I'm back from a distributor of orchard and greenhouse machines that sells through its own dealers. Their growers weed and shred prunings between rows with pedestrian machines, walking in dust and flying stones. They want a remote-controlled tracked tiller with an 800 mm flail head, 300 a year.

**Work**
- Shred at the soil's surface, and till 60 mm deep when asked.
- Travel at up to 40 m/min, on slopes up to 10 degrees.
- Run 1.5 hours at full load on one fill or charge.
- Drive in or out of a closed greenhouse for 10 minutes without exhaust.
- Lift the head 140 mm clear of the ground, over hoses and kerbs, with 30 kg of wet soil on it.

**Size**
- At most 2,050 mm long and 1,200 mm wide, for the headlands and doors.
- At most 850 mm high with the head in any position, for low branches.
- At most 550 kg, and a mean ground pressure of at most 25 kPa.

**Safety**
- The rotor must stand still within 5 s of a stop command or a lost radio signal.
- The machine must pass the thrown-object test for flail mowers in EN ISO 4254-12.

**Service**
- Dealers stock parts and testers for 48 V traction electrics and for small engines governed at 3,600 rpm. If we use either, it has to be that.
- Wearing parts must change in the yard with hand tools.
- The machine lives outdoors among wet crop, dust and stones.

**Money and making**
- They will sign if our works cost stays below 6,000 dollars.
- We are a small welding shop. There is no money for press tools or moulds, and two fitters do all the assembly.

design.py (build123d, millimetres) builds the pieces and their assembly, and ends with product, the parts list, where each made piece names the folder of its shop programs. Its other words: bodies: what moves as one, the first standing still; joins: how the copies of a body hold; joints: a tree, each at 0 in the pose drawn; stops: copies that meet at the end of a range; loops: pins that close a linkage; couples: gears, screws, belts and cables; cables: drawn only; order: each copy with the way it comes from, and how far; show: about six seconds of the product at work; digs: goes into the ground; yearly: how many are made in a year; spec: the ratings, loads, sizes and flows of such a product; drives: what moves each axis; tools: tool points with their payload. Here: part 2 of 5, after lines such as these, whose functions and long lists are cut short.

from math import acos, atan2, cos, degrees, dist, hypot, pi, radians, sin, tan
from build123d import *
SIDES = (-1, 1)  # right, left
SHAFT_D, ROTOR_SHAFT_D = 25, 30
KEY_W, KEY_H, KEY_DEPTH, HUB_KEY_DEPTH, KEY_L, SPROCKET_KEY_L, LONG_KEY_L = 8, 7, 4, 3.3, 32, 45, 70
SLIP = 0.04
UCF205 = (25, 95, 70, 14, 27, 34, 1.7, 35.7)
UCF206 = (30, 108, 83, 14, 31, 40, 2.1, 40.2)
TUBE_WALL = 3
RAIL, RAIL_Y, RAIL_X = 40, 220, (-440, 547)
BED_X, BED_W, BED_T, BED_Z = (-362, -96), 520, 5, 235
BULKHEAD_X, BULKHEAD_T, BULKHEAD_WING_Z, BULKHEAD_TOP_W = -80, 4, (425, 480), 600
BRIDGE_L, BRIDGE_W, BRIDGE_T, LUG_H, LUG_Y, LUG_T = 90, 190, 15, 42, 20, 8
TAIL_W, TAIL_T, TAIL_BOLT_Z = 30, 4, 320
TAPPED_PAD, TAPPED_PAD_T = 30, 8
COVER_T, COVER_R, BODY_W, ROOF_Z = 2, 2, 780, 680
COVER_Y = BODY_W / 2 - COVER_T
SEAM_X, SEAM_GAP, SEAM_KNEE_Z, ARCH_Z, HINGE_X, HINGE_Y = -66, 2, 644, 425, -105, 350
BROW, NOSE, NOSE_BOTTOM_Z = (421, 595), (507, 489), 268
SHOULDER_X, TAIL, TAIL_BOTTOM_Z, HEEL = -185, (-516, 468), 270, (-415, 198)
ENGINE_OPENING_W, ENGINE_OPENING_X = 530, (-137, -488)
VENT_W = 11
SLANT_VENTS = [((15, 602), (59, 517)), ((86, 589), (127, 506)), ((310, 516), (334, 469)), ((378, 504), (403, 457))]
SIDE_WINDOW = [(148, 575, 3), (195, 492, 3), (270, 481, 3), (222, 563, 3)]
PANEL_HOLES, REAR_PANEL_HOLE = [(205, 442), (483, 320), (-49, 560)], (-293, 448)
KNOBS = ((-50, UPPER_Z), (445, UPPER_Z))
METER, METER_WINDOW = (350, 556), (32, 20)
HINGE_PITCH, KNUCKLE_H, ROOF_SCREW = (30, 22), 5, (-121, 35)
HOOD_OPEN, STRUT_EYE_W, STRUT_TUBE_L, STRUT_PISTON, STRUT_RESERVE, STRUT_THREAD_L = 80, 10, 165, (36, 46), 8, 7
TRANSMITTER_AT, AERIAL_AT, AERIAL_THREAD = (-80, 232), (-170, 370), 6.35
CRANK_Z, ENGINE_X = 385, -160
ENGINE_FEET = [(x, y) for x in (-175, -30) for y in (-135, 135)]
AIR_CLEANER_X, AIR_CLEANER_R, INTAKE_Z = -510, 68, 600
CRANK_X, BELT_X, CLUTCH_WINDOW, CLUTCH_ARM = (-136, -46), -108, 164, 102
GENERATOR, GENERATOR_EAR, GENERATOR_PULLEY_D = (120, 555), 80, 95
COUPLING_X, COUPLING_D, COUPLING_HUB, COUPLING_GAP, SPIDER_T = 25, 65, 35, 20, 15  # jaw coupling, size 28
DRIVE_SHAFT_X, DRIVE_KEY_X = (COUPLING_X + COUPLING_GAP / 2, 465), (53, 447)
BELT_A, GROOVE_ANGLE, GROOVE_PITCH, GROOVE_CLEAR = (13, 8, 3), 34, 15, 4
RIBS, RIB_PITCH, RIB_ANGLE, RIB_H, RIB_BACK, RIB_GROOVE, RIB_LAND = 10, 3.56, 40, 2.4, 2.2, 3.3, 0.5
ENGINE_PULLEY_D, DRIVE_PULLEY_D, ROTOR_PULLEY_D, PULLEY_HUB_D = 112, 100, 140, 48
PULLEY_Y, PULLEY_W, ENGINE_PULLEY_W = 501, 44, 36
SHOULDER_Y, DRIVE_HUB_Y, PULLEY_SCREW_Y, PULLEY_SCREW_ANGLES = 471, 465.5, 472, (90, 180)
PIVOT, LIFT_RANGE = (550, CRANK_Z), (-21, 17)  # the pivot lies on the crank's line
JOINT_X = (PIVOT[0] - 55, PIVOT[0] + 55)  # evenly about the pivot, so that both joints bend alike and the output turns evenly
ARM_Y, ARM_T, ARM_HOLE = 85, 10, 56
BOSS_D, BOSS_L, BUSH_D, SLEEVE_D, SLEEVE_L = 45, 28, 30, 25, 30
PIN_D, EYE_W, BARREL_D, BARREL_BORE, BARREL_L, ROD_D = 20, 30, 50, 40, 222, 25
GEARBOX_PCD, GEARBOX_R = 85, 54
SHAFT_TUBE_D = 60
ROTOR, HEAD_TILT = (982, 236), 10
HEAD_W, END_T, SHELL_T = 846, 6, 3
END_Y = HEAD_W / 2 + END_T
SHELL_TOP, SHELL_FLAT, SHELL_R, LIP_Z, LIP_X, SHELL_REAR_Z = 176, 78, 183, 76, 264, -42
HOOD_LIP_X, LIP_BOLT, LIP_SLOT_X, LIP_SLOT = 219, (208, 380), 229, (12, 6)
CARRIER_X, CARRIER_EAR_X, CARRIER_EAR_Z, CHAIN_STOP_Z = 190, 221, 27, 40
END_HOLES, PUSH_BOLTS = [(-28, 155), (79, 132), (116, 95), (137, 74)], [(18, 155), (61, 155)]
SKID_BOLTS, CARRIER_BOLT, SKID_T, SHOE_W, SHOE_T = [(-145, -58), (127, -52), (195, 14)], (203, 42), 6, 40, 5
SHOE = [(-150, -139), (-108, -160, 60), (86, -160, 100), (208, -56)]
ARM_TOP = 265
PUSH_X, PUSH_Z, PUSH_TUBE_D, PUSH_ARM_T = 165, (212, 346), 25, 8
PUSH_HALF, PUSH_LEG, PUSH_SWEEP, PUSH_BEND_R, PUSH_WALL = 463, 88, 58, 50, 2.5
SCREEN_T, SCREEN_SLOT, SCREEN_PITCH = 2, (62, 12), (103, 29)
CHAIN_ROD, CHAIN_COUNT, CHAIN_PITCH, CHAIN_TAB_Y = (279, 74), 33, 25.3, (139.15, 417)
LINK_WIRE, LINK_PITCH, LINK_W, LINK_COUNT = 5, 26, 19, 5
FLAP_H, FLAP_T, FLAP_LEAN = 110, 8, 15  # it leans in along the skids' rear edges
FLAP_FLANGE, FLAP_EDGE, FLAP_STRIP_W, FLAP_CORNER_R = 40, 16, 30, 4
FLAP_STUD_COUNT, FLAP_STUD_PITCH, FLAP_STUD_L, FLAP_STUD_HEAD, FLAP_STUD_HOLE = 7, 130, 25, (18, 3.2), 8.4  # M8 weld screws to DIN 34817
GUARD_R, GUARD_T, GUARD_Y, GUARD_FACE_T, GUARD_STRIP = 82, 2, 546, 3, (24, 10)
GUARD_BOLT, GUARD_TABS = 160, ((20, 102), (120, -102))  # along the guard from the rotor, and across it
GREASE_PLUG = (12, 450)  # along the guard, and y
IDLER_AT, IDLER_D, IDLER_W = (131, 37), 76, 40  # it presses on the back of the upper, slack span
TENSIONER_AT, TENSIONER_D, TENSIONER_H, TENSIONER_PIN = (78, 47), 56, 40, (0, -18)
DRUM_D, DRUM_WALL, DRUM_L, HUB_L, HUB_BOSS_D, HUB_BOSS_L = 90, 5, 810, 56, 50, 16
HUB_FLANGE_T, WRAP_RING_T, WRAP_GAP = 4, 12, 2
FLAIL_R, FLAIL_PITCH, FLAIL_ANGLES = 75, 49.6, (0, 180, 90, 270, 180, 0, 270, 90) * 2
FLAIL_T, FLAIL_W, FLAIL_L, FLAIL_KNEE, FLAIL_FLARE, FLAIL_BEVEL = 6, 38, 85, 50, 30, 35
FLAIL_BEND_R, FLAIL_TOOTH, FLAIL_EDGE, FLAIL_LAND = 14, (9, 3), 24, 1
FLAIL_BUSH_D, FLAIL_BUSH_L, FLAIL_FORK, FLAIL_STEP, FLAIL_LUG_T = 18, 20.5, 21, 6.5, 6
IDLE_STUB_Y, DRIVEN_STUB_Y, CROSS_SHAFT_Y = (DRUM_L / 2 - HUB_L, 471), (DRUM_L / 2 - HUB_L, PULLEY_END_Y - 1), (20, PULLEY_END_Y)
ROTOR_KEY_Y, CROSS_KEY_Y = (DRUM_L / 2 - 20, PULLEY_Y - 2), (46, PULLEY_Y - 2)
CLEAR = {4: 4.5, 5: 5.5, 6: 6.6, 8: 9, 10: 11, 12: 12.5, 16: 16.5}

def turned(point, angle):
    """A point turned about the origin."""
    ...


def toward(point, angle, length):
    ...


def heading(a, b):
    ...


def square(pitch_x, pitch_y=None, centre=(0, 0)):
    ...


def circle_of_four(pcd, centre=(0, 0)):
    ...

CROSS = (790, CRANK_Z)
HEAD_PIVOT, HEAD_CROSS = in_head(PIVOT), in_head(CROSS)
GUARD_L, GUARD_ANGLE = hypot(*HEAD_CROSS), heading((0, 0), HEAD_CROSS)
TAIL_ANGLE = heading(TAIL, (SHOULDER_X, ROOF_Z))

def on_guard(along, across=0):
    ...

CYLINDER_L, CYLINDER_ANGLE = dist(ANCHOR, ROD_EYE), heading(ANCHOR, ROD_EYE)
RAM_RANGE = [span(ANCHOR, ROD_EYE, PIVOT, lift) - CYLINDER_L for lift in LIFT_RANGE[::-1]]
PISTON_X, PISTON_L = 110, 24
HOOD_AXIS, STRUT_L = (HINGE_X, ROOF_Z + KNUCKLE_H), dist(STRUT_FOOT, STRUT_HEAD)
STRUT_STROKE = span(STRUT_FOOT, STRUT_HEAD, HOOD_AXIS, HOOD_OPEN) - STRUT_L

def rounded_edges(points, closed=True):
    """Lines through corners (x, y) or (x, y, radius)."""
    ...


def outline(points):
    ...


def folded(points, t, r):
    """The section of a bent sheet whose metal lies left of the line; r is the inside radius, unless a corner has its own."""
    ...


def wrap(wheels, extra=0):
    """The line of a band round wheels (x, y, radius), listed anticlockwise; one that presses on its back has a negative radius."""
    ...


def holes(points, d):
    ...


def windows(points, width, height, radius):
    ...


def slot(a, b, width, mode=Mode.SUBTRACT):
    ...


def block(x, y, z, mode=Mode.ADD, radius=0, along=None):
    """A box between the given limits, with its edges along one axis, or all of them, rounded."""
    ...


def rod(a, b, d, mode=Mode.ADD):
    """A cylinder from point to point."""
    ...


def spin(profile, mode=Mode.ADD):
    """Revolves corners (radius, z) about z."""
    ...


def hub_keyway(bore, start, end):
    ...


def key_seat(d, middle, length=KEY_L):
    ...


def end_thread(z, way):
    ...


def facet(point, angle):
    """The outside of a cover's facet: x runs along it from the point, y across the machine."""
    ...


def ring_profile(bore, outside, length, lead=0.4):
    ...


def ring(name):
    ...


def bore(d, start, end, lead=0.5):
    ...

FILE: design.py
HINGE_SCREWS = [point for s in SIDES for point in square(*HINGE_PITCH, centre=(HINGE_X, s * HINGE_Y))]


def front_panel():
    with BuildSketch(mode=Mode.PRIVATE) as sketch:
        add(outline([(SEAM_X, ARCH_Z), (120, ARCH_Z, 20), (475, NOSE_BOTTOM_Z, 20), (NOSE[0], NOSE_BOTTOM_Z), (*NOSE, 4), (*BROW, 4), (SEAM_X, ROOF_Z, 4), (HINGE_X + SEAM_GAP / 2, ROOF_Z), (SEAM_X, SEAM_KNEE_Z)]))
        for top, bottom in SLANT_VENTS:
            add(outline([(x + s * 10, z - s * 2, 3) for (x, z), s in ((top, -1), (top, 1), (bottom, 1), (bottom, -1))]), mode=Mode.SUBTRACT)
        add(outline(SIDE_WINDOW), mode=Mode.SUBTRACT)
        for z in (363, 394):
            slot((348, z), (436, z), VENT_W)
        holes(PANEL_HOLES, 7)
        holes(KNOBS, CLEAR[8])
    return sketch.sketch


def make_front_panel_right():
    with BuildPart() as part:
        extrude(front_panel(), COVER_T / 2, both=True)
    return part.part


def make_front_panel_left():
    with BuildPart() as part:
        with BuildSketch():
            add(front_panel())
            windows([METER], *METER_WINDOW, 1)
        extrude(amount=COVER_T / 2, both=True)
    return part.part


def make_rear_panel():
    seam = SEAM_X - SEAM_GAP
    with BuildPart() as part:
        with BuildSketch():
            add(outline([(seam, ARCH_Z), (seam, SEAM_KNEE_Z - 1), (HINGE_X - SEAM_GAP / 2, ROOF_Z), (SHOULDER_X, ROOF_Z, 4), (*TAIL, 4), (TAIL[0], TAIL_BOTTOM_Z), (*HEEL, 8)]))
            for k in range(4):
                slot((-278 + 51 * k, 492), (-278 + 51 * k, 540 + 8 * k), VENT_W)
                slot((-445 + 51 * k, 320 + 10 * k), (-445 + 51 * k, 397), VENT_W)
            slot((-339, 472), (-339, 520), 62)
            holes([REAR_PANEL_HOLE], 7)
        extrude(amount=COVER_T / 2, both=True)
    return part.part


def make_rear_deck():
    section = [(HINGE_X - SEAM_GAP / 2, ROOF_Z), (SHOULDER_X, ROOF_Z), TAIL, (TAIL[0], TAIL_BOTTOM_Z)]
    half, (front, rear) = ENGINE_OPENING_W / 2, ENGINE_OPENING_X
    with BuildPart() as part:
        extrude(Plane.XZ * folded(section, COVER_T, COVER_R), COVER_Y, both=True)
        block((SHOULDER_X - 20, front), (-half, half), (ROOF_Z - 30, ROOF_Z), Mode.SUBTRACT)
        start, end = (rear - TAIL[0]) / cos(radians(TAIL_ANGLE)), dist(TAIL, (SHOULDER_X, ROOF_Z)) - 10
        extrude(facet(TAIL, TAIL_ANGLE) * outline([(start, -half, 15), (end, -half), (end, half), (start, half, 15)]), -COVER_T, mode=Mode.SUBTRACT)
        with BuildSketch(Plane.YZ.offset(TAIL[0])):
            with Locations((0, 372)), GridLocations(36, 0, 9, 1):
                SlotOverall(130, 16, 90)  # cooling air
            with Locations(*[(s * RAIL_Y, TAIL_BOLT_Z) for s in SIDES]):
                Circle(CLEAR[8] / 2)
        extrude(amount=COVER_T, mode=Mode.SUBTRACT)
        for x, y, d in [(x, y, 5) for x, y in HINGE_SCREWS if x < HINGE_X] + [(ROOF_SCREW[0], s * ROOF_SCREW[1], 6) for s in SIDES] + [(*AERIAL_AT, 6)]:
            rod((x, y, ROOF_Z), (x, y, ROOF_Z - COVER_T), CLEAR[d], Mode.SUBTRACT)
    return part.part


def hinge_leaf(way, knuckles):
    """A leaf that lies toward +x or -x, with knuckles between the given limits of y."""
    block(sorted((way * KNUCKLE_H, way * 23)), (-20, 20), (0, 2), radius=2, along=Axis.Z)
    for start, end in knuckles:
        block(sorted((0, way * 8)), (start, end), (0, 2))
        rod((0, start, KNUCKLE_H), (0, end, KNUCKLE_H), 9)
    for s in SIDES:
        point = (way * HINGE_PITCH[0] / 2, s * HINGE_PITCH[1] / 2)
        rod((*point, 0), (*point, 2), CLEAR[5], Mode.SUBTRACT)


def make_fixed_leaf():
    with BuildPart() as part:
        hinge_leaf(-1, ((-20, -7), (7, 20)))
        rod((0, -20, KNUCKLE_H), (0, 20, KNUCKLE_H), 4)
    return part.part


def make_moving_leaf():
    with BuildPart() as part:
        hinge_leaf(1, ((-6.8, 6.8),))
        rod((0, -20, KNUCKLE_H), (0, 20, KNUCKLE_H), 4.1, Mode.SUBTRACT)
    return part.part


def strut_eye():
    w = STRUT_EYE_W / 2 - 0.2
    rod((0, -w, 0), (0, w, 0), 16)
    rod((0, -w, 0), (0, w, 0), 8.1, Mode.SUBTRACT)


def make_strut_tube():
    """Its eye is the origin, and the rod comes out along z."""
    floor, gland = STRUT_PISTON[0] - STRUT_RESERVE, STRUT_PISTON[1] + STRUT_STROKE
    with BuildPart() as part:
        spin([(0, 6), (4, 6), (4, 24), (9, 24, 2), (9, STRUT_TUBE_L, 2), (4.03, STRUT_TUBE_L), (4.03, gland), (8, gland), (8, floor), (0, floor)])
        strut_eye()
    return part.part


def make_strut_rod():
    start, end = (z - STRUT_L for z in STRUT_PISTON)
    with BuildPart() as part:
        spin([(0, start), (7.97, start), (7.97, end), (4, end), (4, -6), (0, -6)])
        strut_eye()
    return part.part


def make_shoulder_screw():
    with BuildPart() as part:
        add(socket_screw(8, 1, 13, 5.5, 0.5).moved(Pos(0, 0, STRUT_EYE_W)))
        rod((0, 0, 0), (0, 0, STRUT_EYE_W), 8)
        shank(6, STRUT_THREAD_L)
    return part.part


def make_star_knob():
    with BuildPart() as part:
        with BuildSketch(Plane.XY.offset(16)):
            Circle(14)
            with PolarLocations(14, 5):
                SlotOverall(30, 13)
        extrude(amount=12)
        chamfer(part.faces().sort_by(Axis.Z)[-1].edges(), 1.5)
        spin([(0, -16), (4, -16), (4, 0), (10, 0), (11, 16), (0, 16)])
    return part.part


def panel_switch(d, head):
    with BuildPart() as part:
        spin([(0, -34), (d / 2 - 1, -34), (d / 2 - 1, -12), (d / 2, -12), (d / 2, 0), *head])
    return part.part


def make_stop_button():
    return panel_switch(22, [(15, 0), (15, 8), (10, 8), (10, 14), (19, 14), (19, 23, 6), (0, 26)])


def make_key_switch():
    with BuildPart() as part:
        add(panel_switch(19, [(13, 0), (13, 4), (10, 7), (0, 7)]))
        block((-4, 4), (-1, 1), (6, 16))
        block((-11, 11), (-2, 2), (14, 34), radius=6, along=Axis.Y)
    return part.part


def switch_nut(d):
    with BuildPart() as part:
        with BuildSketch():
            RegularPolygon(d / 2 + 2.5, 6, major_radius=False)
            holes([(0, 0)], d)
        extrude(amount=5)
    return part.part


LEVER_H = 20


def make_isolator():
    with BuildPart() as part:
        block((-12, 44), (-25, 25), (0, 30), radius=5, along=Axis.Y)
        rod((0, -25, LEVER_H), (0, -17, LEVER_H), 12, Mode.SUBTRACT)
        rod((0, -20, LEVER_H), (0, -17, LEVER_H), 16, Mode.SUBTRACT)
        for s in SIDES:
            rod((44, s * 13, 15), (54, s * 13, 15), 8)
            rod((0, s * 15, 0), (0, s * 15, 12), 5, Mode.SUBTRACT)
    return part.part


def make_isolator_lever():
    with BuildPart() as part:
        spin([(0, -7.9), (7.9, -7.9), (7.9, -5.1), (5.98, -5.1), (5.98, 0), (15, 0), (18, 8), (18, 70), (13, 80), (13, 86), (15, 88), (12, 160), (9, 162), (9, 185, 3), (0, 185)])
    return part.part


def make_voltmeter():
    w, h = METER_WINDOW[0] / 2 - 0.2, METER_WINDOW[1] / 2 - 0.2
    with BuildPart() as part:
        block((-h - 2, h + 2), (-w - 2, w + 2), (0, 1.5))
        block((-h, h), (-w, w), (-18, 0), radius=1, along=Axis.Z)
        for s in SIDES:
            barb = outline([(s * (w - 1), -COVER_T), (s * (w + 0.7), -COVER_T), (s * (w - 1), -10)])
            extrude(Plane.YZ * barb, 4, both=True)
    return part.part


def make_aerial():
    r = AERIAL_THREAD / 2
    with BuildPart() as part:
        spin([(0, -16), (2, -16), (2, -9), (r, -9), (r, 0), (5, 0), (5, 9), (3, 12), (3, 36, 2), (0, 36)])
    return part.part


def make_transmitter():
    with BuildPart() as part:
        block((-80, 80), (-90, 90), (0, 46), radius=14)
        block((-74, -32), (-45, 45), (44, 46), Mode.SUBTRACT, 4, Axis.Z)  # display
        for s in SIDES:
            rod((18, s * 46, 40), (18, s * 46, 50), 58)
            rod((18, s * 46, 42), (18, s * 46, 50), 44, Mode.SUBTRACT)
            rod((18, s * 46, 40), (18, s * 46, 74), 7)
            rod((-58, s * 66, 40), (-68, s * 66, 62), 5)
            rod((-70, s * 40, 24), (-118, s * 40, 24), 8)
        rod((-115, -44, 24), (-115, 44, 24), 10)
    return part.part


# ---------------------------------------------------------------- engine: from the crank's axis at the face of the crankcase

def make_engine_block():
    base = BED_Z - CRANK_Z
    with BuildPart() as part:
        block((-205, 0), (-112, 112), (base + 10, 95), radius=30, along=Axis.X)
        block((-195, -10), (-152, 152), (base, base + 15), radius=10, along=Axis.Z)
        rod((0, 0, 0), (20, 0, 0), 90)
        rod((0, -42, 68), (18, -42, 68), 24)  # fuel valve
        rod((-100, 0, 90), (-100, 0, 210), 104)
        for k in range(9):
            block((-168, -32), (-68, 68), (103 + 11 * k, 107 + 11 * k), radius=20, along=Axis.Z)
        block((-170, -30), (-66, 66), (203, 252), radius=10)  # cylinder head
        block((-158, -108), (-42, 42), (245, 298), radius=12)  # rocker cover
        rod((-137, -20, 290), (-137, -20, 318), 26)  # decompressor
        rod((-78, -10, 245), (-78, -10, 296), 22)  # injector
        pipe = Plane.XZ.offset(10) * Wire(rounded_edges([(-78, 290), (-78, 312, 10), (-56, 312, 10), (-8, 262, 14), (-8, 90)], closed=False))
        sweep(Face(Wire.make_circle(3, Plane(pipe @ 0, z_dir=pipe % 0))), pipe)
        rod((-160, 0, INTAKE_Z - CRANK_Z), (AIR_CLEANER_X + AIR_CLEANER_R + 4 - ENGINE_X, 0, INTAKE_Z - CRANK_Z), 44)
        rod((-100, -60, 228), (-100, -105, 228), 36)  # exhaust port
        rod((-205, -136, 78), (-70, -136, 78), 76)  # starter
        rod((-205, -128, 132), (-110, -128, 132), 44)
        block((-170, -40), (90, 112), (60, 165))  # tank bracket
        rod((-205, 0, 0), (20, 0, 0), 35.1, Mode.SUBTRACT)
        rod((-150, 0, 0), (-50, 0, 0), 150, Mode.SUBTRACT)
        for x, y in ENGINE_FEET:
            rod((x, y, base), (x, y, base + 15), CLEAR[10], Mode.SUBTRACT)
    return part.part


def make_fan_cowl():
    with BuildPart() as part:
        spin([(150, 0), (158, 0), (158, 70, 25), (88, 70), (82, 105, 10), (0, 105), (0, 102), (78, 102), (84, 66), (150, 66, 18)])
        spin([(100, 0), (151, 0), (151, 3), (100, 3)])
        with BuildSketch(Plane.XY.offset(100)):
            with PolarLocations(50, 16):
                SlotOverall(36, 8)
        extrude(amount=5, mode=Mode.SUBTRACT)
    return part.part


def make_fuel_tank():
    with BuildPart() as part:
        block((-260, 10), (85, 255), (165, 290), radius=28)
        block((-263, 13), (82, 258), (224, 228), radius=30, along=Axis.Z)  # seam
    return part.part


def make_tank_cap():
    with BuildPart() as part:
        spin([(0, 0), (24, 0), (24, 12), (33, 12), (33, 36, 5), (0, 38)])
        with PolarLocations(35, 10):
            Cylinder(5, 80, mode=Mode.SUBTRACT)
    return part.part


def make_muffler():
    with BuildPart() as part:
        block((-238, 14), (-192, -105), (196, 266), radius=20, along=Axis.X)
        rod((-230, -160, 231), (-250, -160, 231), 28)  # the tail pipe blows backward, above the rear deck
        rod((-220, -160, 231), (-250, -160, 231), 25, Mode.SUBTRACT)
        for x in (-215, -10):
            rod((x, -140, 260), (x, -140, 274), 10)
    return part.part


def make_exhaust_shield():
    with BuildPart() as part:
        section = [(-100, 275), (-180, 275), (-200, 252), (-200, 196)]
        extrude(Plane.YZ.offset(-245) * folded(section, 1, 4), 265)
        for plane, rows in ((Plane((-112, -200, 223), x_dir=(1, 0, 0), z_dir=(0, -1, 0)), 4), (Plane((-112, -140, 275)), 6)):
            with BuildSketch(plane):
                with GridLocations(14, 12, 18, rows):
                    Rectangle(7, 6)
            extrude(amount=-1, mode=Mode.SUBTRACT)
    return part.part


def make_crankshaft():
    shoulder, end = (x - ENGINE_X for x in CRANK_X)
    r = (SHAFT_D - SLIP) / 2
    with BuildPart() as part:
        spin([(0, -262), (135, -262), (135, -215), (17.5, -215), (17.5, -149), (72, -149), (72, -51), (17.5, -51), (17.5, shoulder), (r, shoulder), (r, end - 1), (r - 1, end), (0, end)])
        key_seat(SHAFT_D, (shoulder + end) / 2, LONG_KEY_L)
        end_thread(end, -1)
    return part.part


def make_air_cleaner():
    r = AIR_CLEANER_R
    with BuildPart() as part:
        spin([(0, -93), (r, -93, 10), (r, 4), (r + 2, 4), (r + 2, 10), (r, 10), (r, 60, 4), (0, 60)])
        rod((0, 0, 0), (r + 26, 0, 0), 54)
        rod((r + 4, 0, 0), (r + 26, 0, 0), 44, Mode.SUBTRACT)
        for s in SIDES:
            block((-7, 7), (s * r - 4, s * r + 4), (-20, 25))  # bowl clips
    return part.part


def make_dust_bowl():
    with BuildPart() as part:
        spin([(0, 60), (AIR_CLEANER_R - 5, 60), (AIR_CLEANER_R - 3, 82), (0, 82)])
    return part.part


def make_rain_cap():
    r = AIR_CLEANER_R
    with BuildPart() as part:
        spin([(0, 82), (r, 82), (r, 116), (r + 2, 116), (r + 2, 121), (r - 16, 133), (r - 22, 133), (r - 24, 137), (0, 138)])
    return part.part


# ---------------------------------------------------------------- drive line

def groove(top, width, depth, angle, middle):
    """The corners (radius, z) of one V groove."""
    bottom = width / 2 - depth * tan(radians(angle / 2))
    return [(top, middle - width / 2), (top - depth, middle - bottom), (top - depth, middle + bottom), (top, middle + width / 2)]


def belt_grooves(pitch_d, middle=0):
    width, height, pitch_depth = BELT_A
    return [groove(pitch_d / 2 + pitch_depth, width, height + GROOVE_CLEAR, GROOVE_ANGLE, middle + s * GROOVE_PITCH / 2) for s in SIDES]


def rib_grooves(d, depth=RIB_GROOVE):
    return [groove(d / 2, RIB_PITCH - RIB_LAND, depth, RIB_ANGLE, (k - (RIBS - 1) / 2) * RIB_PITCH) for k in range(RIBS)]


PULLEYS = {  # outside diameter, bore, rim width, where the hub ends behind the rim's middle, and the grooves
    "engine": (ENGINE_PULLEY_D + 2 * BELT_A[2], SHAFT_D, ENGINE_PULLEY_W, CRANK_X[0] - BELT_X, belt_grooves(ENGINE_PULLEY_D)),
    "drive": (DRIVE_PULLEY_D, SHAFT_D, PULLEY_W, DRIVE_HUB_Y - PULLEY_Y, rib_grooves(DRIVE_PULLEY_D)),
    "rotor": (ROTOR_PULLEY_D, SHAFT_D, PULLEY_W, SHOULDER_Y - PULLEY_Y, rib_grooves(ROTOR_PULLEY_D)),
}


def pulley(name):
    outside, d, width, hub_end, grooves = PULLEYS[name]
    top, hub = outside / 2, PULLEY_HUB_D / 2
    with BuildPart() as part:
        spin([(0, hub_end), (hub, hub_end), (hub, -width / 2), (top, -width / 2), (top, width / 2), (0, width / 2)])
        for corners in grooves:
            spin(corners, Mode.SUBTRACT)
        bore(d, hub_end, width / 2)
        hub_keyway(d, hub_end, width)
    return part.part


def make_engine_pulley():
    return pulley("engine")


def make_drive_pulley():
    """Two set screws clamp it to the cross shaft."""
    z = PULLEY_SCREW_Y - PULLEY_Y
    with BuildPart() as part:
        add(pulley("drive"))
        for angle in PULLEY_SCREW_ANGLES:
            rod((0, 0, z), (*toward((0, 0), angle, PULLEY_HUB_D), z), 8, Mode.SUBTRACT)
    return part.part


def make_rotor_pulley():
    return pulley("rotor")


def belt(wheels, section):
    """A belt round wheels (x, y, radius); the corners of its section are measured outward from that line, and across."""
    path = wrap(wheels)
    with BuildPart() as part:
        sweep(Plane(path @ 0, x_dir=(path % 0).cross(Vector(0, 0, 1)), z_dir=path % 0) * outline(section), path)
    return part.part


def make_rotor_belt():
    idler, half = (*on_guard(*IDLER_AT), -IDLER_D / 2 - RIB_BACK - 0.02), RIBS * RIB_PITCH / 2
    ribs = [(r + 0.04, z) for corners in rib_grooves(0, RIB_H) for r, z in corners]
    return belt([(0, 0, ROTOR_PULLEY_D / 2), idler, (*HEAD_CROSS, DRIVE_PULLEY_D / 2)], [(RIB_BACK, -half), (0.04, -half), *ribs, (0.04, half), (RIB_BACK, half)])


def make_generator_belt():
    width, height, pitch_depth = BELT_A
    return belt([(0, CRANK_Z, ENGINE_PULLEY_D / 2), (*GENERATOR, GENERATOR_PULLEY_D / 2)], groove(pitch_depth, width - 0.04, height, GROOVE_ANGLE, 0))


def make_generator_housing():
    with BuildPart() as part:
        with BuildSketch():
            SlotCenterToCenter(2 * GENERATOR_EAR, 28)
            holes([(s * GENERATOR_EAR, 0) for s in SIDES], CLEAR[8])
        extrude(amount=12)
        spin([(0, 0), (62, 0, 6), (62, 45), (64, 45), (64, 80), (62, 80), (62, 130, 12), (0, 130)])
        with Locations((0, 0, 105)), PolarLocations(62, 16):
            Box(8, 8, 30, mode=Mode.SUBTRACT)
        rod((0, 0, 0), (0, 0, 120), 17.1, Mode.SUBTRACT)
        rod((0, 0, 25), (0, 0, 100), 91, Mode.SUBTRACT)
        for s in SIDES:
            rod((s * 22, 0, 128), (s * 22, 0, 142), 8)
    return part.part


def make_generator_rotor():
    middle, top, w = BELT_X - BULKHEAD_X, GENERATOR_PULLEY_D / 2 + BELT_A[2], ENGINE_PULLEY_W / 2
    with BuildPart() as part:
        spin([(0, middle - w), (top, middle - w), (top, middle + w), (8.5, middle + w), (8.5, 26), (45, 26), (45, 99), (8.5, 99), (8.5, 118), (0, 118)])
        for corners in belt_grooves(GENERATOR_PULLEY_D, middle):
            spin(corners, Mode.SUBTRACT)
    return part.part


# Clutch-brake: from the bulkhead's face. Without current, springs draw the armature off the hub and against the field's brake ring.
CLUTCH_START, CLUTCH_WEB = BELT_X + ENGINE_PULLEY_W / 2 - BULKHEAD_X, CRANK_X[1] + 2 - BULKHEAD_X
CLUTCH_FACE, CLUTCH_END = 44, COUPLING_X - COUPLING_GAP / 2 - BULKHEAD_X
CLUTCH_SHOULDER = CLUTCH_END - COUPLING_HUB


def make_clutch_field():
    with BuildPart() as part:
        with BuildSketch(Plane.XY.offset(TAPPED_PAD_T + 3)):
            Circle(79)
            slot((0, 0), (-CLUTCH_ARM, 0), 30, Mode.ADD)
            slot((-CLUTCH_ARM - 4, 0), (-CLUTCH_ARM + 4, 0), 9.5)  # the torque arm is held loosely
        extrude(amount=4)
        rod((0, 0, 6), (0, 0, 28), 140)
        spin([(77, 12), (79, 12), (79, 57), (62, 57), (62, 55), (77, 55)])  # brake ring
        rod((0, 0, 0), (0, 0, 28), 45.1, Mode.SUBTRACT)
        block((66, 94), (-9, 9), (6, 24))  # plug
    return part.part


def make_clutch_hub():
    r, nose = SHAFT_D / 2, CLUTCH_FACE + 8
    with BuildPart() as part:
        spin([(r, CLUTCH_START), (22.5, CLUTCH_START), (22.5, 28.5), (75, 28.5), (75, CLUTCH_FACE), (22.5, CLUTCH_FACE), (22.5, nose), (r, nose),
              (r, CLUTCH_WEB + 6), (CLEAR[8] / 2, CLUTCH_WEB + 6), (CLEAR[8] / 2, CLUTCH_WEB), (r, CLUTCH_WEB)])
        hub_keyway(SHAFT_D, CLUTCH_START, CLUTCH_WEB)
    return part.part


def make_clutch_armature():
    """It runs on the hub's nose; the crank's screw goes in through its stub."""
    r, pocket = (ROTOR_SHAFT_D - SLIP) / 2, CLUTCH_FACE + 8.5
    with BuildPart() as part:
        spin([(22.55, CLUTCH_FACE), (75, CLUTCH_FACE), (75, 54.5), (32, 54.5), (28, CLUTCH_SHOULDER), (r, CLUTCH_SHOULDER), (r, CLUTCH_END - 1), (r - 1, CLUTCH_END), (6.75, CLUTCH_END), (6.75, pocket), (22.55, pocket)])
        key_seat(ROTOR_SHAFT_D, CLUTCH_END - COUPLING_HUB / 2)
    return part.part


JAWS, JAW_ANGLE, JAW_ROOT_R, COUPLING_SET_SCREW = 4, 24, 17, (COUPLING_GAP + COUPLING_HUB) / 2


def sectors(count, first_angle, width):
    """Evenly spaced sectors of the coupling's outer ring."""
    for k in range(count):
        a, b = (first_angle + 360 * k / count + s * width / 2 for s in SIDES)
        add(outline([(0, 0), toward((0, 0), a, COUPLING_D), toward((0, 0), b, COUPLING_D)]))
    Circle(COUPLING_D / 2, mode=Mode.INTERSECT)
    holes([(0, 0)], 2 * JAW_ROOT_R)


def coupling_hub(d, first_jaw):
    """The coupling's middle is the origin, and the hub lies along z."""
    start, end = COUPLING_GAP / 2, COUPLING_GAP / 2 + COUPLING_HUB
    with BuildPart() as part:
        rod((0, 0, start), (0, 0, end), COUPLING_D)
        with BuildSketch(Plane.XY.offset(start)):
            sectors(JAWS, first_jaw, JAW_ANGLE)
        extrude(amount=-start - SPIDER_T / 2)
        bore(d, start, end)
        hub_keyway(d, start, end)
        rod((0, 0, COUPLING_SET_SCREW), (0, COUPLING_D, COUPLING_SET_SCREW), 8, Mode.SUBTRACT)
    return part.part


def make_rear_coupling_hub():
    return coupling_hub(ROTOR_SHAFT_D, 0)


def make_front_coupling_hub():
    return coupling_hub(SHAFT_D, 180 / JAWS)


def make_spider():
    with BuildPart() as part:
        with BuildSketch():
            sectors(2 * JAWS, 90 / JAWS, 180 / JAWS - JAW_ANGLE)
            Circle(JAW_ROOT_R)
            holes([(0, 0)], 27)
        extrude(amount=SPIDER_T / 2, both=True)
    return part.part


def plain_shaft(d, ends, keys, tapped):
    with BuildPart() as part:
        rod((0, 0, ends[0]), (0, 0, ends[1]), d - SLIP)
        for middle in keys:
            key_seat(d, middle)
        if tapped:
            end_thread(ends[1], -1)
    return part.part


def make_drive_shaft():
    return plain_shaft(SHAFT_D, DRIVE_SHAFT_X, DRIVE_KEY_X, False)


def make_cross_shaft():
    return plain_shaft(SHAFT_D, CROSS_SHAFT_Y, CROSS_KEY_Y, True)


def stub_seat():
    """The end bolt clamps the rotor's pulley against this shoulder."""
    r, end = (SHAFT_D - SLIP) / 2, DRIVEN_STUB_Y[1]
    return [(r - 1, end), (r, end - 1), (r, SHOULDER_Y)]


def make_driven_stub():
    r, (start, end) = (ROTOR_SHAFT_D - SLIP) / 2, DRIVEN_STUB_Y
    with BuildPart() as part:
        spin([(0, end), *stub_seat(), (r, SHOULDER_Y), (r, start), (0, start)])
        for d, middle in zip((ROTOR_SHAFT_D, SHAFT_D), ROTOR_KEY_Y):
            key_seat(d, middle)
        end_thread(end, -1)
    return part.part


def make_idle_stub():
    return plain_shaft(ROTOR_SHAFT_D, IDLE_STUB_Y, ROTOR_KEY_Y[:1], False)


# Telescopic shaft: a joint's centre is the origin of each yoke; its hub lies along z and its trunnions along x
YOKE_L, YOKE_HUB, YOKE_SET_SCREW, YOKE_ROOT = 66, 28, 52, 34
SPLINE, SPLINE_SLEEVE_L, SPLINE_L = (6, 21, 25, 5), 70, 76  # ISO 14: ribs, root, tip, width

SPLINE_CLOSED = JOINT_X[1] - JOINT_X[0] - SPLINE_SLEEVE_L - YOKE_ROOT


def fork():
    for s in SIDES:
        extrude(Plane.YZ.offset(s * 19) * outline([(-11, YOKE_ROOT), (-11, -11, 10.9), (11, -11, 10.9), (11, YOKE_ROOT)]), s * 9)
    block((-20, 20), (-11, 11), (YOKE_HUB - 4, YOKE_ROOT))
    spin([(0, -12), (31, -12), (31, 14), (20, YOKE_ROOT), (0, YOKE_ROOT)], Mode.INTERSECT)
    rod((-30, 0, 0), (30, 0, 0), 14.05, Mode.SUBTRACT)


def spline(play):
    count, root, tip, width = SPLINE
    with BuildSketch(mode=Mode.PRIVATE) as sketch:
        with PolarLocations(tip / 2, count):
            Rectangle(tip - root + 2, width + play)
        Circle((tip + play) / 2, mode=Mode.INTERSECT)
        Circle((root + play) / 2)
    return sketch.sketch


def make_yoke():
    with BuildPart() as part:
        fork()
        rod((0, 0, YOKE_HUB), (0, 0, YOKE_L), 44)
        rod((0, 0, YOKE_HUB), (0, 0, YOKE_L), SHAFT_D, Mode.SUBTRACT)
        hub_keyway(SHAFT_D, YOKE_HUB, YOKE_L)
        rod((0, 0, YOKE_SET_SCREW), (-30, 0, YOKE_SET_SCREW), 8, Mode.SUBTRACT)
    return part.part


def make_slip_yoke():
    with BuildPart() as part:
        fork()
        rod((0, 0, YOKE_HUB), (0, 0, SPLINE_SLEEVE_L), 40)
        extrude(Plane.XY.offset(YOKE_HUB - 2) * spline(0.08), SPLINE_SLEEVE_L, mode=Mode.SUBTRACT)
    return part.part


def make_stub_yoke():
    with BuildPart() as part:
        fork()
        rod((0, 0, YOKE_HUB), (0, 0, YOKE_ROOT), 40)
        extrude(Plane.XY.offset(YOKE_ROOT) * spline(0), SPLINE_L - YOKE_ROOT)
    return part.part


def make_joint_cross():
    with BuildPart() as part:
        for x, z in ((0, 1), (1, 0)):
            rod((0, -28 * x, -28 * z), (0, 28 * x, 28 * z), 14)
            rod((0, -18.9 * x, -18.9 * z), (0, 18.9 * x, 18.9 * z), 17)
        block((-10, 10), (-11, 11), (-11, 11), radius=3)
    return part.part


GEARBOX_FACE, GEARBOX_SNOUT, GEARBOX_SNOUT_D = ARM_Y - ARM_T / 2, 112, 72


def make_gearbox_case():
    with BuildPart() as part:
        rod((0, -50, 0), (0, 50, 0), 2 * GEARBOX_R)
        rod((0, 50, 0), (0, GEARBOX_FACE - 18, 0), 70)
        rod((0, GEARBOX_FACE - 18, 0), (0, GEARBOX_FACE, 0), 2 * GEARBOX_R)
        rod((0, GEARBOX_FACE, 0), (0, GEARBOX_FACE + 4, 0), ARM_HOLE - 0.4)
        rod((0, 0, 0), (-GEARBOX_SNOUT, 0, 0), GEARBOX_SNOUT_D)
        rod((0, -38, 0), (0, 44, 0), 96, Mode.SUBTRACT)
        rod((0, 0, 0), (-56, 0, 0), 62, Mode.SUBTRACT)
        rod((0, -47, 0), (0, GEARBOX_FACE + 4, 0), 38.1, Mode.SUBTRACT)
        rod((0, 0, 0), (-GEARBOX_SNOUT, 0, 0), SHAFT_D + 0.1, Mode.SUBTRACT)
        for x, z in GEARBOX_BOLTS:
            rod((x, GEARBOX_FACE, z), (x, GEARBOX_FACE - 18, z), 8, Mode.SUBTRACT)
    return part.part


GEARBOX_BOLTS = [turned(point, HEAD_TILT) for point in circle_of_four(GEARBOX_PCD)]
INPUT_END = CROSS[0] - JOINT_X[1] - YOKE_HUB - 2
INPUT_KEY = INPUT_END - 18


def make_joint_guard():
    """The lift's pivot is the origin, and the gearbox lies along z. Its mouth is oval, so that the shaft swings clear in it."""
    r, wall, end = GEARBOX_SNOUT_D / 2, 1.5, CROSS[0] - PIVOT[0] - GEARBOX_SNOUT + 25
    ovals = [(JOINT_X[0] - PIVOT[0], 62, 54), (-27, 62, 54), (-15, 46, r + 0.2), (20, r + 1, r + 0.2)]  # z, half height, half width
    screw = JOINT_X[1] - PIVOT[0] + YOKE_SET_SCREW
    with BuildPart() as part:
        rod((0, 0, ovals[-1][0]), (0, 0, end), 2 * (r + wall))
        rod((0, 0, end - 16), (0, 0, end - 4), 2 * (r + wall + 1))  # band clip
        for grow, mode in ((wall, Mode.ADD), (0, Mode.SUBTRACT)):
            for z, height, width in ovals:
                with BuildSketch(Plane.XY.offset(z)):
                    Ellipse(height + grow, width + grow)
            loft(ruled=True, mode=mode)
        rod((0, 0, ovals[-1][0]), (0, 0, end), 2 * r, Mode.SUBTRACT)
        rod((0, -2 * r, 0), (0, 2 * r, 0), 22, Mode.SUBTRACT)  # for the ends of the pivot bolts
        rod((0, 0, screw), (-2 * r, 0, screw), 10, Mode.SUBTRACT)
    return part.part


def make_gearbox_input():
    r = (SHAFT_D - SLIP) / 2
    with BuildPart() as part:
        spin([(0, 21), (20.5, 21), (29.5, 30), (24, 38), (18, 55.5), (r, 55.5), (r, INPUT_END - 1), (r - 1, INPUT_END), (0, INPUT_END)])
        key_seat(SHAFT_D, INPUT_KEY)
    return part.part


def make_gearbox_output():
    """Its bevel wheel lies on the flange's side: the flails cut downward and back, and throw stones at the flap, away from the curtain."""
    with BuildPart() as part:
        wheel = [(19, 21), (20.5, 21), (29.5, 30), (24, 43.5), (19, 43.5)]
        shoulder = [(19, -37.5), (24, -37.5), (24, -32), (19, -32)]  # for the bearing on the closed side
        spin([(SHAFT_D / 2, -46.5), (19, -46.5), *shoulder, *wheel, (19, GEARBOX_FACE + 4), (SHAFT_D / 2, GEARBOX_FACE + 4)])
        hub_keyway(SHAFT_D, -20, GEARBOX_FACE + 4)
    return part.part


def make_belt_tensioner():
    """It stands on the end plate; x runs along the guard."""
    idler, low = (IDLER_AT[0] - TENSIONER_AT[0], IDLER_AT[1] - TENSIONER_AT[1]), PULLEY_Y - IDLER_W / 2 - END_Y
    high = low + IDLER_W + 0.1
    with BuildPart() as part:
        spin([(0, 0), (TENSIONER_D / 2, 0), (TENSIONER_D / 2, TENSIONER_H, 3), (0, TENSIONER_H)])
        with BuildSketch(Plane.XY.offset(TENSIONER_H - 14)):
            slot((0, 0), idler, 30, Mode.ADD)
        extrude(amount=12)
        rod((*idler, TENSIONER_H - 2), (*idler, low - 0.1), 24)
        rod((*idler, low - 0.1), (*idler, high), 20)
        rod((*idler, high), (*idler, high + 3), 24)
        rod((*TENSIONER_PIN, 0), (*TENSIONER_PIN, -5), 6)  # it takes the spring's torque
        rod((0, 0, 0), (0, 0, TENSIONER_H), 10.5, Mode.SUBTRACT)
    return part.part


def make_idler():
    with BuildPart() as part:
        spin(ring_profile(20.06, IDLER_D, IDLER_W))
    return part.part


# ---------------------------------------------------------------- lift

def make_pivot_boss():
    return ring("pivot boss")


def make_pivot_bush():
    return ring("pivot bush")


def make_pivot_sleeve():
    return ring("pivot sleeve")


def make_lift_arm():
    x, z = HEAD_PIVOT
    shell = [(-SHELL_FLAT + 25, SHELL_TOP), (-SHELL_FLAT, SHELL_TOP), (-SHELL_R, LIP_Z), (-SHELL_R, 25)]
    with BuildPart() as part:
        with BuildSketch():
            add(outline([(x - 32, z + 26, 24), (x + 30, z + 34, 30), (x + 70, z + 10, 60), (-226, ARM_TOP), (-112, ARM_TOP, 12), *shell, (-200, 25), (-225, 118, 30), (x - 2, z - 62, 20), (x - 34, z - 18, 24)]))
            holes([HEAD_PIVOT], BOSS_D + 0.3)
            holes([HEAD_CROSS], ARM_HOLE)
            holes(circle_of_four(GEARBOX_PCD, HEAD_CROSS), CLEAR[8])
        extrude(amount=ARM_T / 2, both=True)
    return part.part


def make_arm_cap():
    """It shuts the right arm's unused gearbox hole."""
    r, t = ARM_HOLE / 2 - 0.1, ARM_T
    with BuildPart() as part:
        spin([(0, 4), (r + 3, 3, 2), (r + 3, 0), (r, 0), (r, -t), (r + 0.6, -t), (r - 0.8, -t - 4), (r - 1.5, -t - 4), (r - 1.5, 1.5), (0, 2)])
    return part.part


def eye():
    rod((0, -EYE_W / 2, 0), (0, EYE_W / 2, 0), 40)
    rod((0, -EYE_W / 2, 0), (0, EYE_W / 2, 0), PIN_D + 0.05, Mode.SUBTRACT)


PORT_Z = (62, BARREL_L - 25)


def make_cylinder_barrel():
    """The anchor pin is the origin, and the rod comes out along z."""
    floor, gland = PISTON_X + RAM_RANGE[0], PISTON_X + PISTON_L + RAM_RANGE[1]
    with BuildPart() as part:
        spin([(0, 14), (13, 14), (13, 40), (BARREL_D / 2, 40, 3), (BARREL_D / 2, BARREL_L, 2), (ROD_D / 2 + 0.03, BARREL_L), (ROD_D / 2 + 0.03, gland), (BARREL_BORE / 2, gland), (BARREL_BORE / 2, floor), (0, floor)])
        for z in PORT_Z:
            rod((0, 21, z), (0, 42, z), 20)  # G1/4
        eye()
    return part.part


def make_cylinder_rod():
    """The rod's pin is the origin."""
    start, piston = PISTON_X - CYLINDER_L, BARREL_BORE / 2 - 0.03
    with BuildPart() as part:
        spin([(0, start), (piston, start), (piston, start + PISTON_L), (ROD_D / 2, start + PISTON_L), (ROD_D / 2, -14), (0, -14)])
        eye()
    return part.part


PIN_GRIP = 2 * LUG_Y + LUG_T
PIN_L, PIN_PLAY = PIN_GRIP - 0.2, 0.04


def make_cylinder_pin():
    r, end = (PIN_D - PIN_PLAY) / 2, PIN_L / 2
    with BuildPart() as part:
        spin([(4, -end), (r - 1, -end), (r, 1 - end), (r, end - 1), (r - 1, end), (4, end)])
    return part.part


# ---------------------------------------------------------------- head

FLAP_KNEE = (-SHELL_R, SHELL_REAR_Z)
FLAP_SEAT = facet(toward(FLAP_KNEE, FLAP_LEAN - 90, FLAP_FLANGE - FLAP_EDGE), FLAP_LEAN + 90)
FLAP_STUDS = [(0, (k - (FLAP_STUD_COUNT - 1) / 2) * FLAP_STUD_PITCH) for k in range(FLAP_STUD_COUNT)]


def make_rotor_hood():
    section = [(HOOD_LIP_X, LIP_Z), (SHELL_R, LIP_Z), (SHELL_FLAT, SHELL_TOP), (-SHELL_FLAT, SHELL_TOP), (-SHELL_R, LIP_Z), FLAP_KNEE, toward(FLAP_KNEE, FLAP_LEAN - 90, FLAP_FLANGE)]
    with BuildPart() as part:
        extrude(Plane.XZ * folded(section, SHELL_T, SHELL_T), HEAD_W / 2, both=True)
        for point in LIP_BOLTS:
            rod((*point, LIP_Z), (*point, LIP_Z - SHELL_T), CLEAR[8], Mode.SUBTRACT)
        with BuildSketch(FLAP_SEAT):
            with Locations(*FLAP_STUDS):
                Circle(FLAP_STUD_HOLE / 2)
        extrude(amount=-SHELL_T, mode=Mode.SUBTRACT)
    return part.part


def make_stone_flap():
    """It shuts the hood almost to the ground where the flails throw, and bends back to let the mulch out. It must still become about 10 longer, to trail on the soil. Its studs lie along y."""
    with BuildPart() as part:
        with BuildSketch():
            with Locations((FLAP_EDGE - FLAP_H / 2, 0)):
                RectangleRounded(FLAP_H, HEAD_W, FLAP_CORNER_R)
            holes(FLAP_STUDS, CLEAR[8])
        extrude(amount=FLAP_T)
    return part.part


def make_flap_strip():
    with BuildPart() as part:
        with BuildSketch():
            RectangleRounded(FLAP_STRIP_W, HEAD_W, FLAP_CORNER_R)
            holes(FLAP_STUDS, CLEAR[8])
        extrude(amount=SHELL_T)
    return part.part


def make_flap_stud():
    with BuildPart() as part:
        rod((0, 0, 0), (0, 0, FLAP_STUD_HEAD[1]), FLAP_STUD_HEAD[0])
        shank(8, FLAP_STUD_L)
    return part.part


LIP_BOLTS, CARRIER_Z = [(LIP_BOLT[0], s * LIP_BOLT[1]) for s in SIDES], LIP_Z - SHELL_T


def make_chain_carrier():
    """Its front flange stops the chains when crop sweeps them back, short of the flails."""
    t, half, ear_l = SHELL_T, HEAD_W / 2, CARRIER_EAR_X - CARRIER_X
    with BuildPart() as part:
        extrude(Plane.XZ * folded([(LIP_X, CHAIN_STOP_Z), (LIP_X, CARRIER_Z), (CARRIER_X, CARRIER_Z)], t, t), half - 1, both=True)
        for s in SIDES:
            block((CARRIER_X, CARRIER_EAR_X + t + 1), sorted((s * (half - 3 * t), s * half)), (CARRIER_Z - t, CARRIER_Z), Mode.SUBTRACT)
            ear = [(s * half, CARRIER_EAR_Z), (s * half, CARRIER_Z), (s * (half - 3 * t), CARRIER_Z)]
            extrude(Plane.YZ.offset(CARRIER_X) * folded(ear[::s], t, t), ear_l)
            rod((CARRIER_BOLT[0], s * half, CARRIER_BOLT[1]), (CARRIER_BOLT[0], s * (half - t), CARRIER_BOLT[1]), CLEAR[10], Mode.SUBTRACT)
        with BuildSketch(Plane.XY.offset(CARRIER_Z)):
            with Locations((LIP_SLOT_X, 0)), GridLocations(0, CHAIN_PITCH, 1, CHAIN_COUNT - 2):
                SlotOverall(*LIP_SLOT)
            with Locations(*LIP_BOLTS):
                Circle(CLEAR[8] / 2)
        extrude(amount=-t, mode=Mode.SUBTRACT)
    return part.part


def end_plate():
    with BuildSketch(mode=Mode.PRIVATE) as sketch:
        add(outline([(-SHELL_R, SHELL_REAR_Z), (-165, -76, 6), (100, -76), (140, -68, 6), (212, 4, 6), (218, 50), (LIP_X, 50, 4), (LIP_X, LIP_Z), (SHELL_R, LIP_Z, 3), (SHELL_FLAT, SHELL_TOP, 6), (-SHELL_FLAT, SHELL_TOP, 6), (-SHELL_R, LIP_Z, 6)]))
    return sketch.sketch


def end_plate_holes():
    holes([(0, 0)], 45)
    holes(square(UCF206[2]) + PUSH_BOLTS + SKID_BOLTS + [CARRIER_BOLT], CLEAR[10])
    holes(END_HOLES, 9)


def make_end_plate_right():
    with BuildPart() as part:
        with BuildSketch():
            add(end_plate())
            end_plate_holes()
        extrude(amount=END_T / 2, both=True)
    return part.part


def make_end_plate_left():
    with BuildPart() as part:
        with BuildSketch():
            add(end_plate())
            slot(on_guard(GUARD_L / 2), HEAD_CROSS, 2 * GUARD_R + 2, Mode.ADD)
            end_plate_holes()
            holes([HEAD_CROSS], 40)
            holes(square(UCF205[2], centre=HEAD_CROSS), CLEAR[10])
            holes([on_guard(*tab) for tab in GUARD_TABS], CLEAR[8])
            holes([on_guard(*TENSIONER_AT)], CLEAR[10])
            holes([on_guard(TENSIONER_AT[0] + TENSIONER_PIN[0], TENSIONER_AT[1] + TENSIONER_PIN[1])], CLEAR[6])
        extrude(amount=END_T / 2, both=True)
    return part.part


SHAFT_TUBE_L = HEAD_W / 2 - ARM_Y - ARM_T / 2


def make_shaft_tube():
    with BuildPart() as part:
        with BuildSketch():
            Circle(SHAFT_TUBE_D / 2)
            holes([(0, 0)], SHAFT_TUBE_D - 2 * TUBE_WALL)
        extrude(amount=SHAFT_TUBE_L)
    return part.part


def shoe_top():
    """The upper face of the shoe, on which the skid stands."""
    turns = [heading(a, b) for a, b in zip(SHOE, SHOE[1:])]
    halves = [(a, a) for a in turns[:1]] + list(zip(turns, turns[1:])) + [(a, a) for a in turns[-1:]]
    return [(*toward(p, (a + b) / 2 + 90, SHOE_T / cos(radians(b - a) / 2)), *p[2:]) for p, (a, b) in zip(SHOE, halves)]


def make_skid():
    with BuildPart() as part:
        with BuildSketch():
            add(outline([*shoe_top(), (211, 10), (214, 30, 6), (181, 30, 8), (86, -84, 10), (-97, -84, 10), (-120, -42, 10), (-178, -42, 8), (-178, -72, 10)]))
            holes(SKID_BOLTS, CLEAR[10])
        extrude(amount=SKID_T / 2, both=True)
    return part.part


def make_skid_shoe():
    with BuildPart() as part:
        extrude(folded(SHOE, SHOE_T, SHOE_T), SHOE_W / 2, both=True)
    return part.part


def make_push_arm():
    (low, high), front = PUSH_Z, PUSH_X + PUSH_TUBE_D / 2
    with BuildPart() as part:
        with BuildSketch():
            add(outline([(-8, 140, 8), (76, 140, 8), (116, 252, 16), (150, 252, 14), (150, low), (front, low), (front, high), (150, high), (146, 311, 6), (81, 305, 8)]))
            holes([(PUSH_X, z) for z in PUSH_Z], PUSH_TUBE_D + 0.2)
            with Locations(*[(front, z) for z in PUSH_Z]):
                Rectangle(12, 24, mode=Mode.SUBTRACT)
            holes(PUSH_BOLTS, CLEAR[10])
        extrude(amount=PUSH_ARM_T / 2, both=True)
    return part.part


PUSH_END = toward((0, PUSH_HALF), 90 + PUSH_SWEEP, PUSH_LEG)


def make_push_tube():
    path = Wire(rounded_edges([(PUSH_END[0], -PUSH_END[1]), (0, -PUSH_HALF, PUSH_BEND_R), (0, PUSH_HALF, PUSH_BEND_R), PUSH_END], closed=False))
    with BuildPart() as part:
        with BuildSketch(Plane(path @ 0, z_dir=path % 0)):
            Circle(PUSH_TUBE_D / 2)
            holes([(0, 0)], PUSH_TUBE_D - 2 * PUSH_WALL)
        sweep(path=path)
    return part.part


def make_tube_cap():
    r = PUSH_TUBE_D / 2 - PUSH_WALL + 0.02
    with BuildPart() as part:
        spin([(0, 3), (PUSH_TUBE_D / 2, 3, 2), (PUSH_TUBE_D / 2, 0), (r, 0), (r, -10), (r - 1, -12), (r - 2.5, -12), (r - 2.5, 0), (0, 0)])
    return part.part


def make_screen():
    with BuildPart() as part:
        with BuildSketch():
            RectangleRounded(2 * (END_Y + PUSH_ARM_T), PUSH_Z[1] - PUSH_Z[0] + 10, 3)
            with GridLocations(*SCREEN_PITCH, 8, 4):
                RectangleRounded(*SCREEN_SLOT, 3, mode=Mode.SUBTRACT)
        extrude(amount=SCREEN_T)
    return part.part


def make_chain_tab():
    back = LIP_X - CHAIN_ROD[0]
    with BuildPart() as part:
        with BuildSketch():
            add(outline([(back, -26), (back + 6, -26), (8, -6, 6), (8, 8, 6), (back + 4, 8, 3), (back, -4)]))
            holes([(0, 0)], CLEAR[6])
        extrude(amount=SHELL_T / 2, both=True)
    return part.part


def make_chain():
    """It hangs from a 6 mm rod through the origin."""
    wire, straight = LINK_WIRE / 2, LINK_PITCH + 2 * LINK_WIRE - LINK_W
    r = LINK_W / 2 - wire
    path = Plane.XZ * wrap([(0, 3 + wire - r, r), (0, 3 + wire - r - straight, r)])
    link = Solid.sweep(Face(Wire.make_circle(wire, Plane(path @ 0, z_dir=path % 0))), path)
    with BuildPart() as part:
        for k in range(LINK_COUNT):
            add(link.rotate(Axis.Z, 90 * (k % 2)).moved(Pos(0, 0, -k * (LINK_PITCH + 0.6))))
    return part.part


def make_guard_band():
    """Along x from the rotor's axis, with its seam underneath."""
    with BuildPart() as part:
        with BuildSketch():
            slot((0, 0), (GUARD_L, 0), 2 * GUARD_R, Mode.ADD)
            slot((0, 0), (GUARD_L, 0), 2 * (GUARD_R - GUARD_T))
            with Locations((GUARD_L / 2, GUARD_R)):
                Rectangle(0.4, 4 * GUARD_T, mode=Mode.SUBTRACT)
        extrude(amount=(GUARD_Y - END_Y) / 2, both=True)
        with BuildSketch(Plane.XZ.offset(GUARD_R)):
            with Locations((GUARD_L / 2 - 15, 0)), GridLocations(26, 32, 6, 3):
                SlotOverall(20, 8, 90)
            with Locations((GREASE_PLUG[0], (END_Y + GUARD_Y) / 2 - GREASE_PLUG[1])):
                Circle(CLEAR[6] / 2)
        extrude(amount=-GUARD_T, mode=Mode.SUBTRACT)
    return part.part


GUARD_TAPS = [(0, 10), (GUARD_BOLT, 8), (GUARD_L, 10)]


def make_guard_strip():
    with BuildPart() as part:
        with BuildSketch():
            slot((0, 0), (GUARD_L, 0), 2 * (GUARD_R - GUARD_T) - 0.2, Mode.ADD)
            Rectangle(4 * GUARD_L, GUARD_STRIP[0], mode=Mode.INTERSECT)
            for x, d in GUARD_TAPS:
                holes([(x, 0)], d)
        extrude(amount=GUARD_STRIP[1] / 2, both=True)
    return part.part


def make_guard_face():
    with BuildPart() as part:
        with BuildSketch():
            slot((0, 0), (GUARD_L, 0), 2 * GUARD_R + 2, Mode.ADD)
            for x, d in GUARD_TAPS:
                holes([(x, 0)], CLEAR[d])
            for x in (78, 105, 132):
                for s in SIDES:
                    slot((x + 8, 0), (x - 4, s * 24), 7)
        extrude(amount=GUARD_FACE_T / 2, both=True)
    return part.part


def make_guard_tab():
    reach = GUARD_TABS[0][1] - GUARD_R
    with BuildPart() as part:
        with BuildSketch():
            add(outline([(-14, -reach), (14, -reach), (14, 12, 8), (-14, 12, 8)]))
            holes([(0, 0)], CLEAR[8])
        extrude(amount=GUARD_FACE_T / 2, both=True)
    return part.part


# ---------------------------------------------------------------- rotor

def make_rotor_tube():
    with BuildPart() as part:
        with BuildSketch():
            Circle(DRUM_D / 2)
            holes([(0, 0)], DRUM_D - 2 * DRUM_WALL)
        extrude(amount=DRUM_L / 2, both=True)
    return part.part


HUB_D, HUB_SCREW_Z = DRUM_D - 2 * DRUM_WALL - 0.3, (HUB_FLANGE_T + HUB_BOSS_L) / 2


def make_rotor_hub():
    """Both hubs are bored in line after the rotor is welded."""
    r, flange, boss = HUB_D / 2, DRUM_D / 2, HUB_BOSS_D / 2
    with BuildPart() as part:
        spin([(0, -HUB_L), (r - 1, -HUB_L), (r, 1 - HUB_L), (r, 0), (flange, 0), (flange, HUB_FLANGE_T), (boss, HUB_FLANGE_T), (boss, HUB_BOSS_L - 1), (boss - 1, HUB_BOSS_L), (0, HUB_BOSS_L)])
        bore(ROTOR_SHAFT_D, -HUB_L, HUB_BOSS_L)
        hub_keyway(ROTOR_SHAFT_D, -HUB_L, HUB_BOSS_L)
        rod((0, 0, HUB_SCREW_Z), (-boss, 0, HUB_SCREW_Z), 8, Mode.SUBTRACT)
    return part.part


def make_wrap_ring():
    """It shrouds the hub's boss, so that grass and twine can't wind into the bearing, and takes the bearing's bolts."""
    _, flange, bolts, *_ = UCF206
    with BuildPart() as part:
        with BuildSketch():
            RectangleRounded(flange, flange, (flange - bolts) / 2)
            holes([(0, 0)], HUB_BOSS_D + 2 * WRAP_GAP)
            holes(square(bolts), 10)
            slot((0, 0), (-flange, 0), 9)  # for the hub's set screw
        extrude(amount=WRAP_RING_T)
    return part.part


def make_flail_lug():
    with BuildPart() as part:
        with BuildSketch():
            add(outline([(30, -27), (FLAIL_R + 17, -15, 13), (FLAIL_R + 17, 15, 13), (30, 27)]))
            holes([(0, 0)], DRUM_D)
            holes([(FLAIL_R, 0)], CLEAR[12])
        extrude(amount=FLAIL_LUG_T / 2, both=True)
    return part.part


def flail_edge(plane, bevelled):
    """Teeth and bevels on both edges of a flail's end; the plane lies on its underside with x = 0 at the tip."""
    (pitch, depth), w, rise = FLAIL_TOOTH, FLAIL_W / 2, tan(radians(FLAIL_BEVEL))
    for s in SIDES:
        for k in (1, 2):
            notch = outline([(-k * pitch - depth, s * w), (-k * pitch, s * (w - depth), 1), (-k * pitch + depth, s * w)])
            extrude(plane * notch, FLAIL_T, mode=Mode.SUBTRACT)
        if bevelled:
            wedge = outline([(s * w, FLAIL_LAND), (s * w, FLAIL_T), (s * (w - (FLAIL_T - FLAIL_LAND) / rise), FLAIL_T)])
            extrude(plane * (Plane.YZ * wedge), FLAIL_EDGE, dir=-plane.x_dir, mode=Mode.SUBTRACT)


def flail(section, tip, bevelled):
    w = FLAIL_W / 2
    with BuildPart() as part:
        extrude(Plane.XZ * folded(section, FLAIL_T, FLAIL_BEND_R), w, both=True)
        Cylinder(w, FLAIL_T)
        Cylinder(FLAIL_BUSH_D / 2 + 0.25, FLAIL_T, mode=Mode.SUBTRACT)
        flail_edge(tip, bevelled)
    return part.part


FLAIL_KNEE_AT = (FLAIL_KNEE, -FLAIL_T / 2)
FLAIL_TIP = toward(FLAIL_KNEE_AT, FLAIL_FLARE, 40)
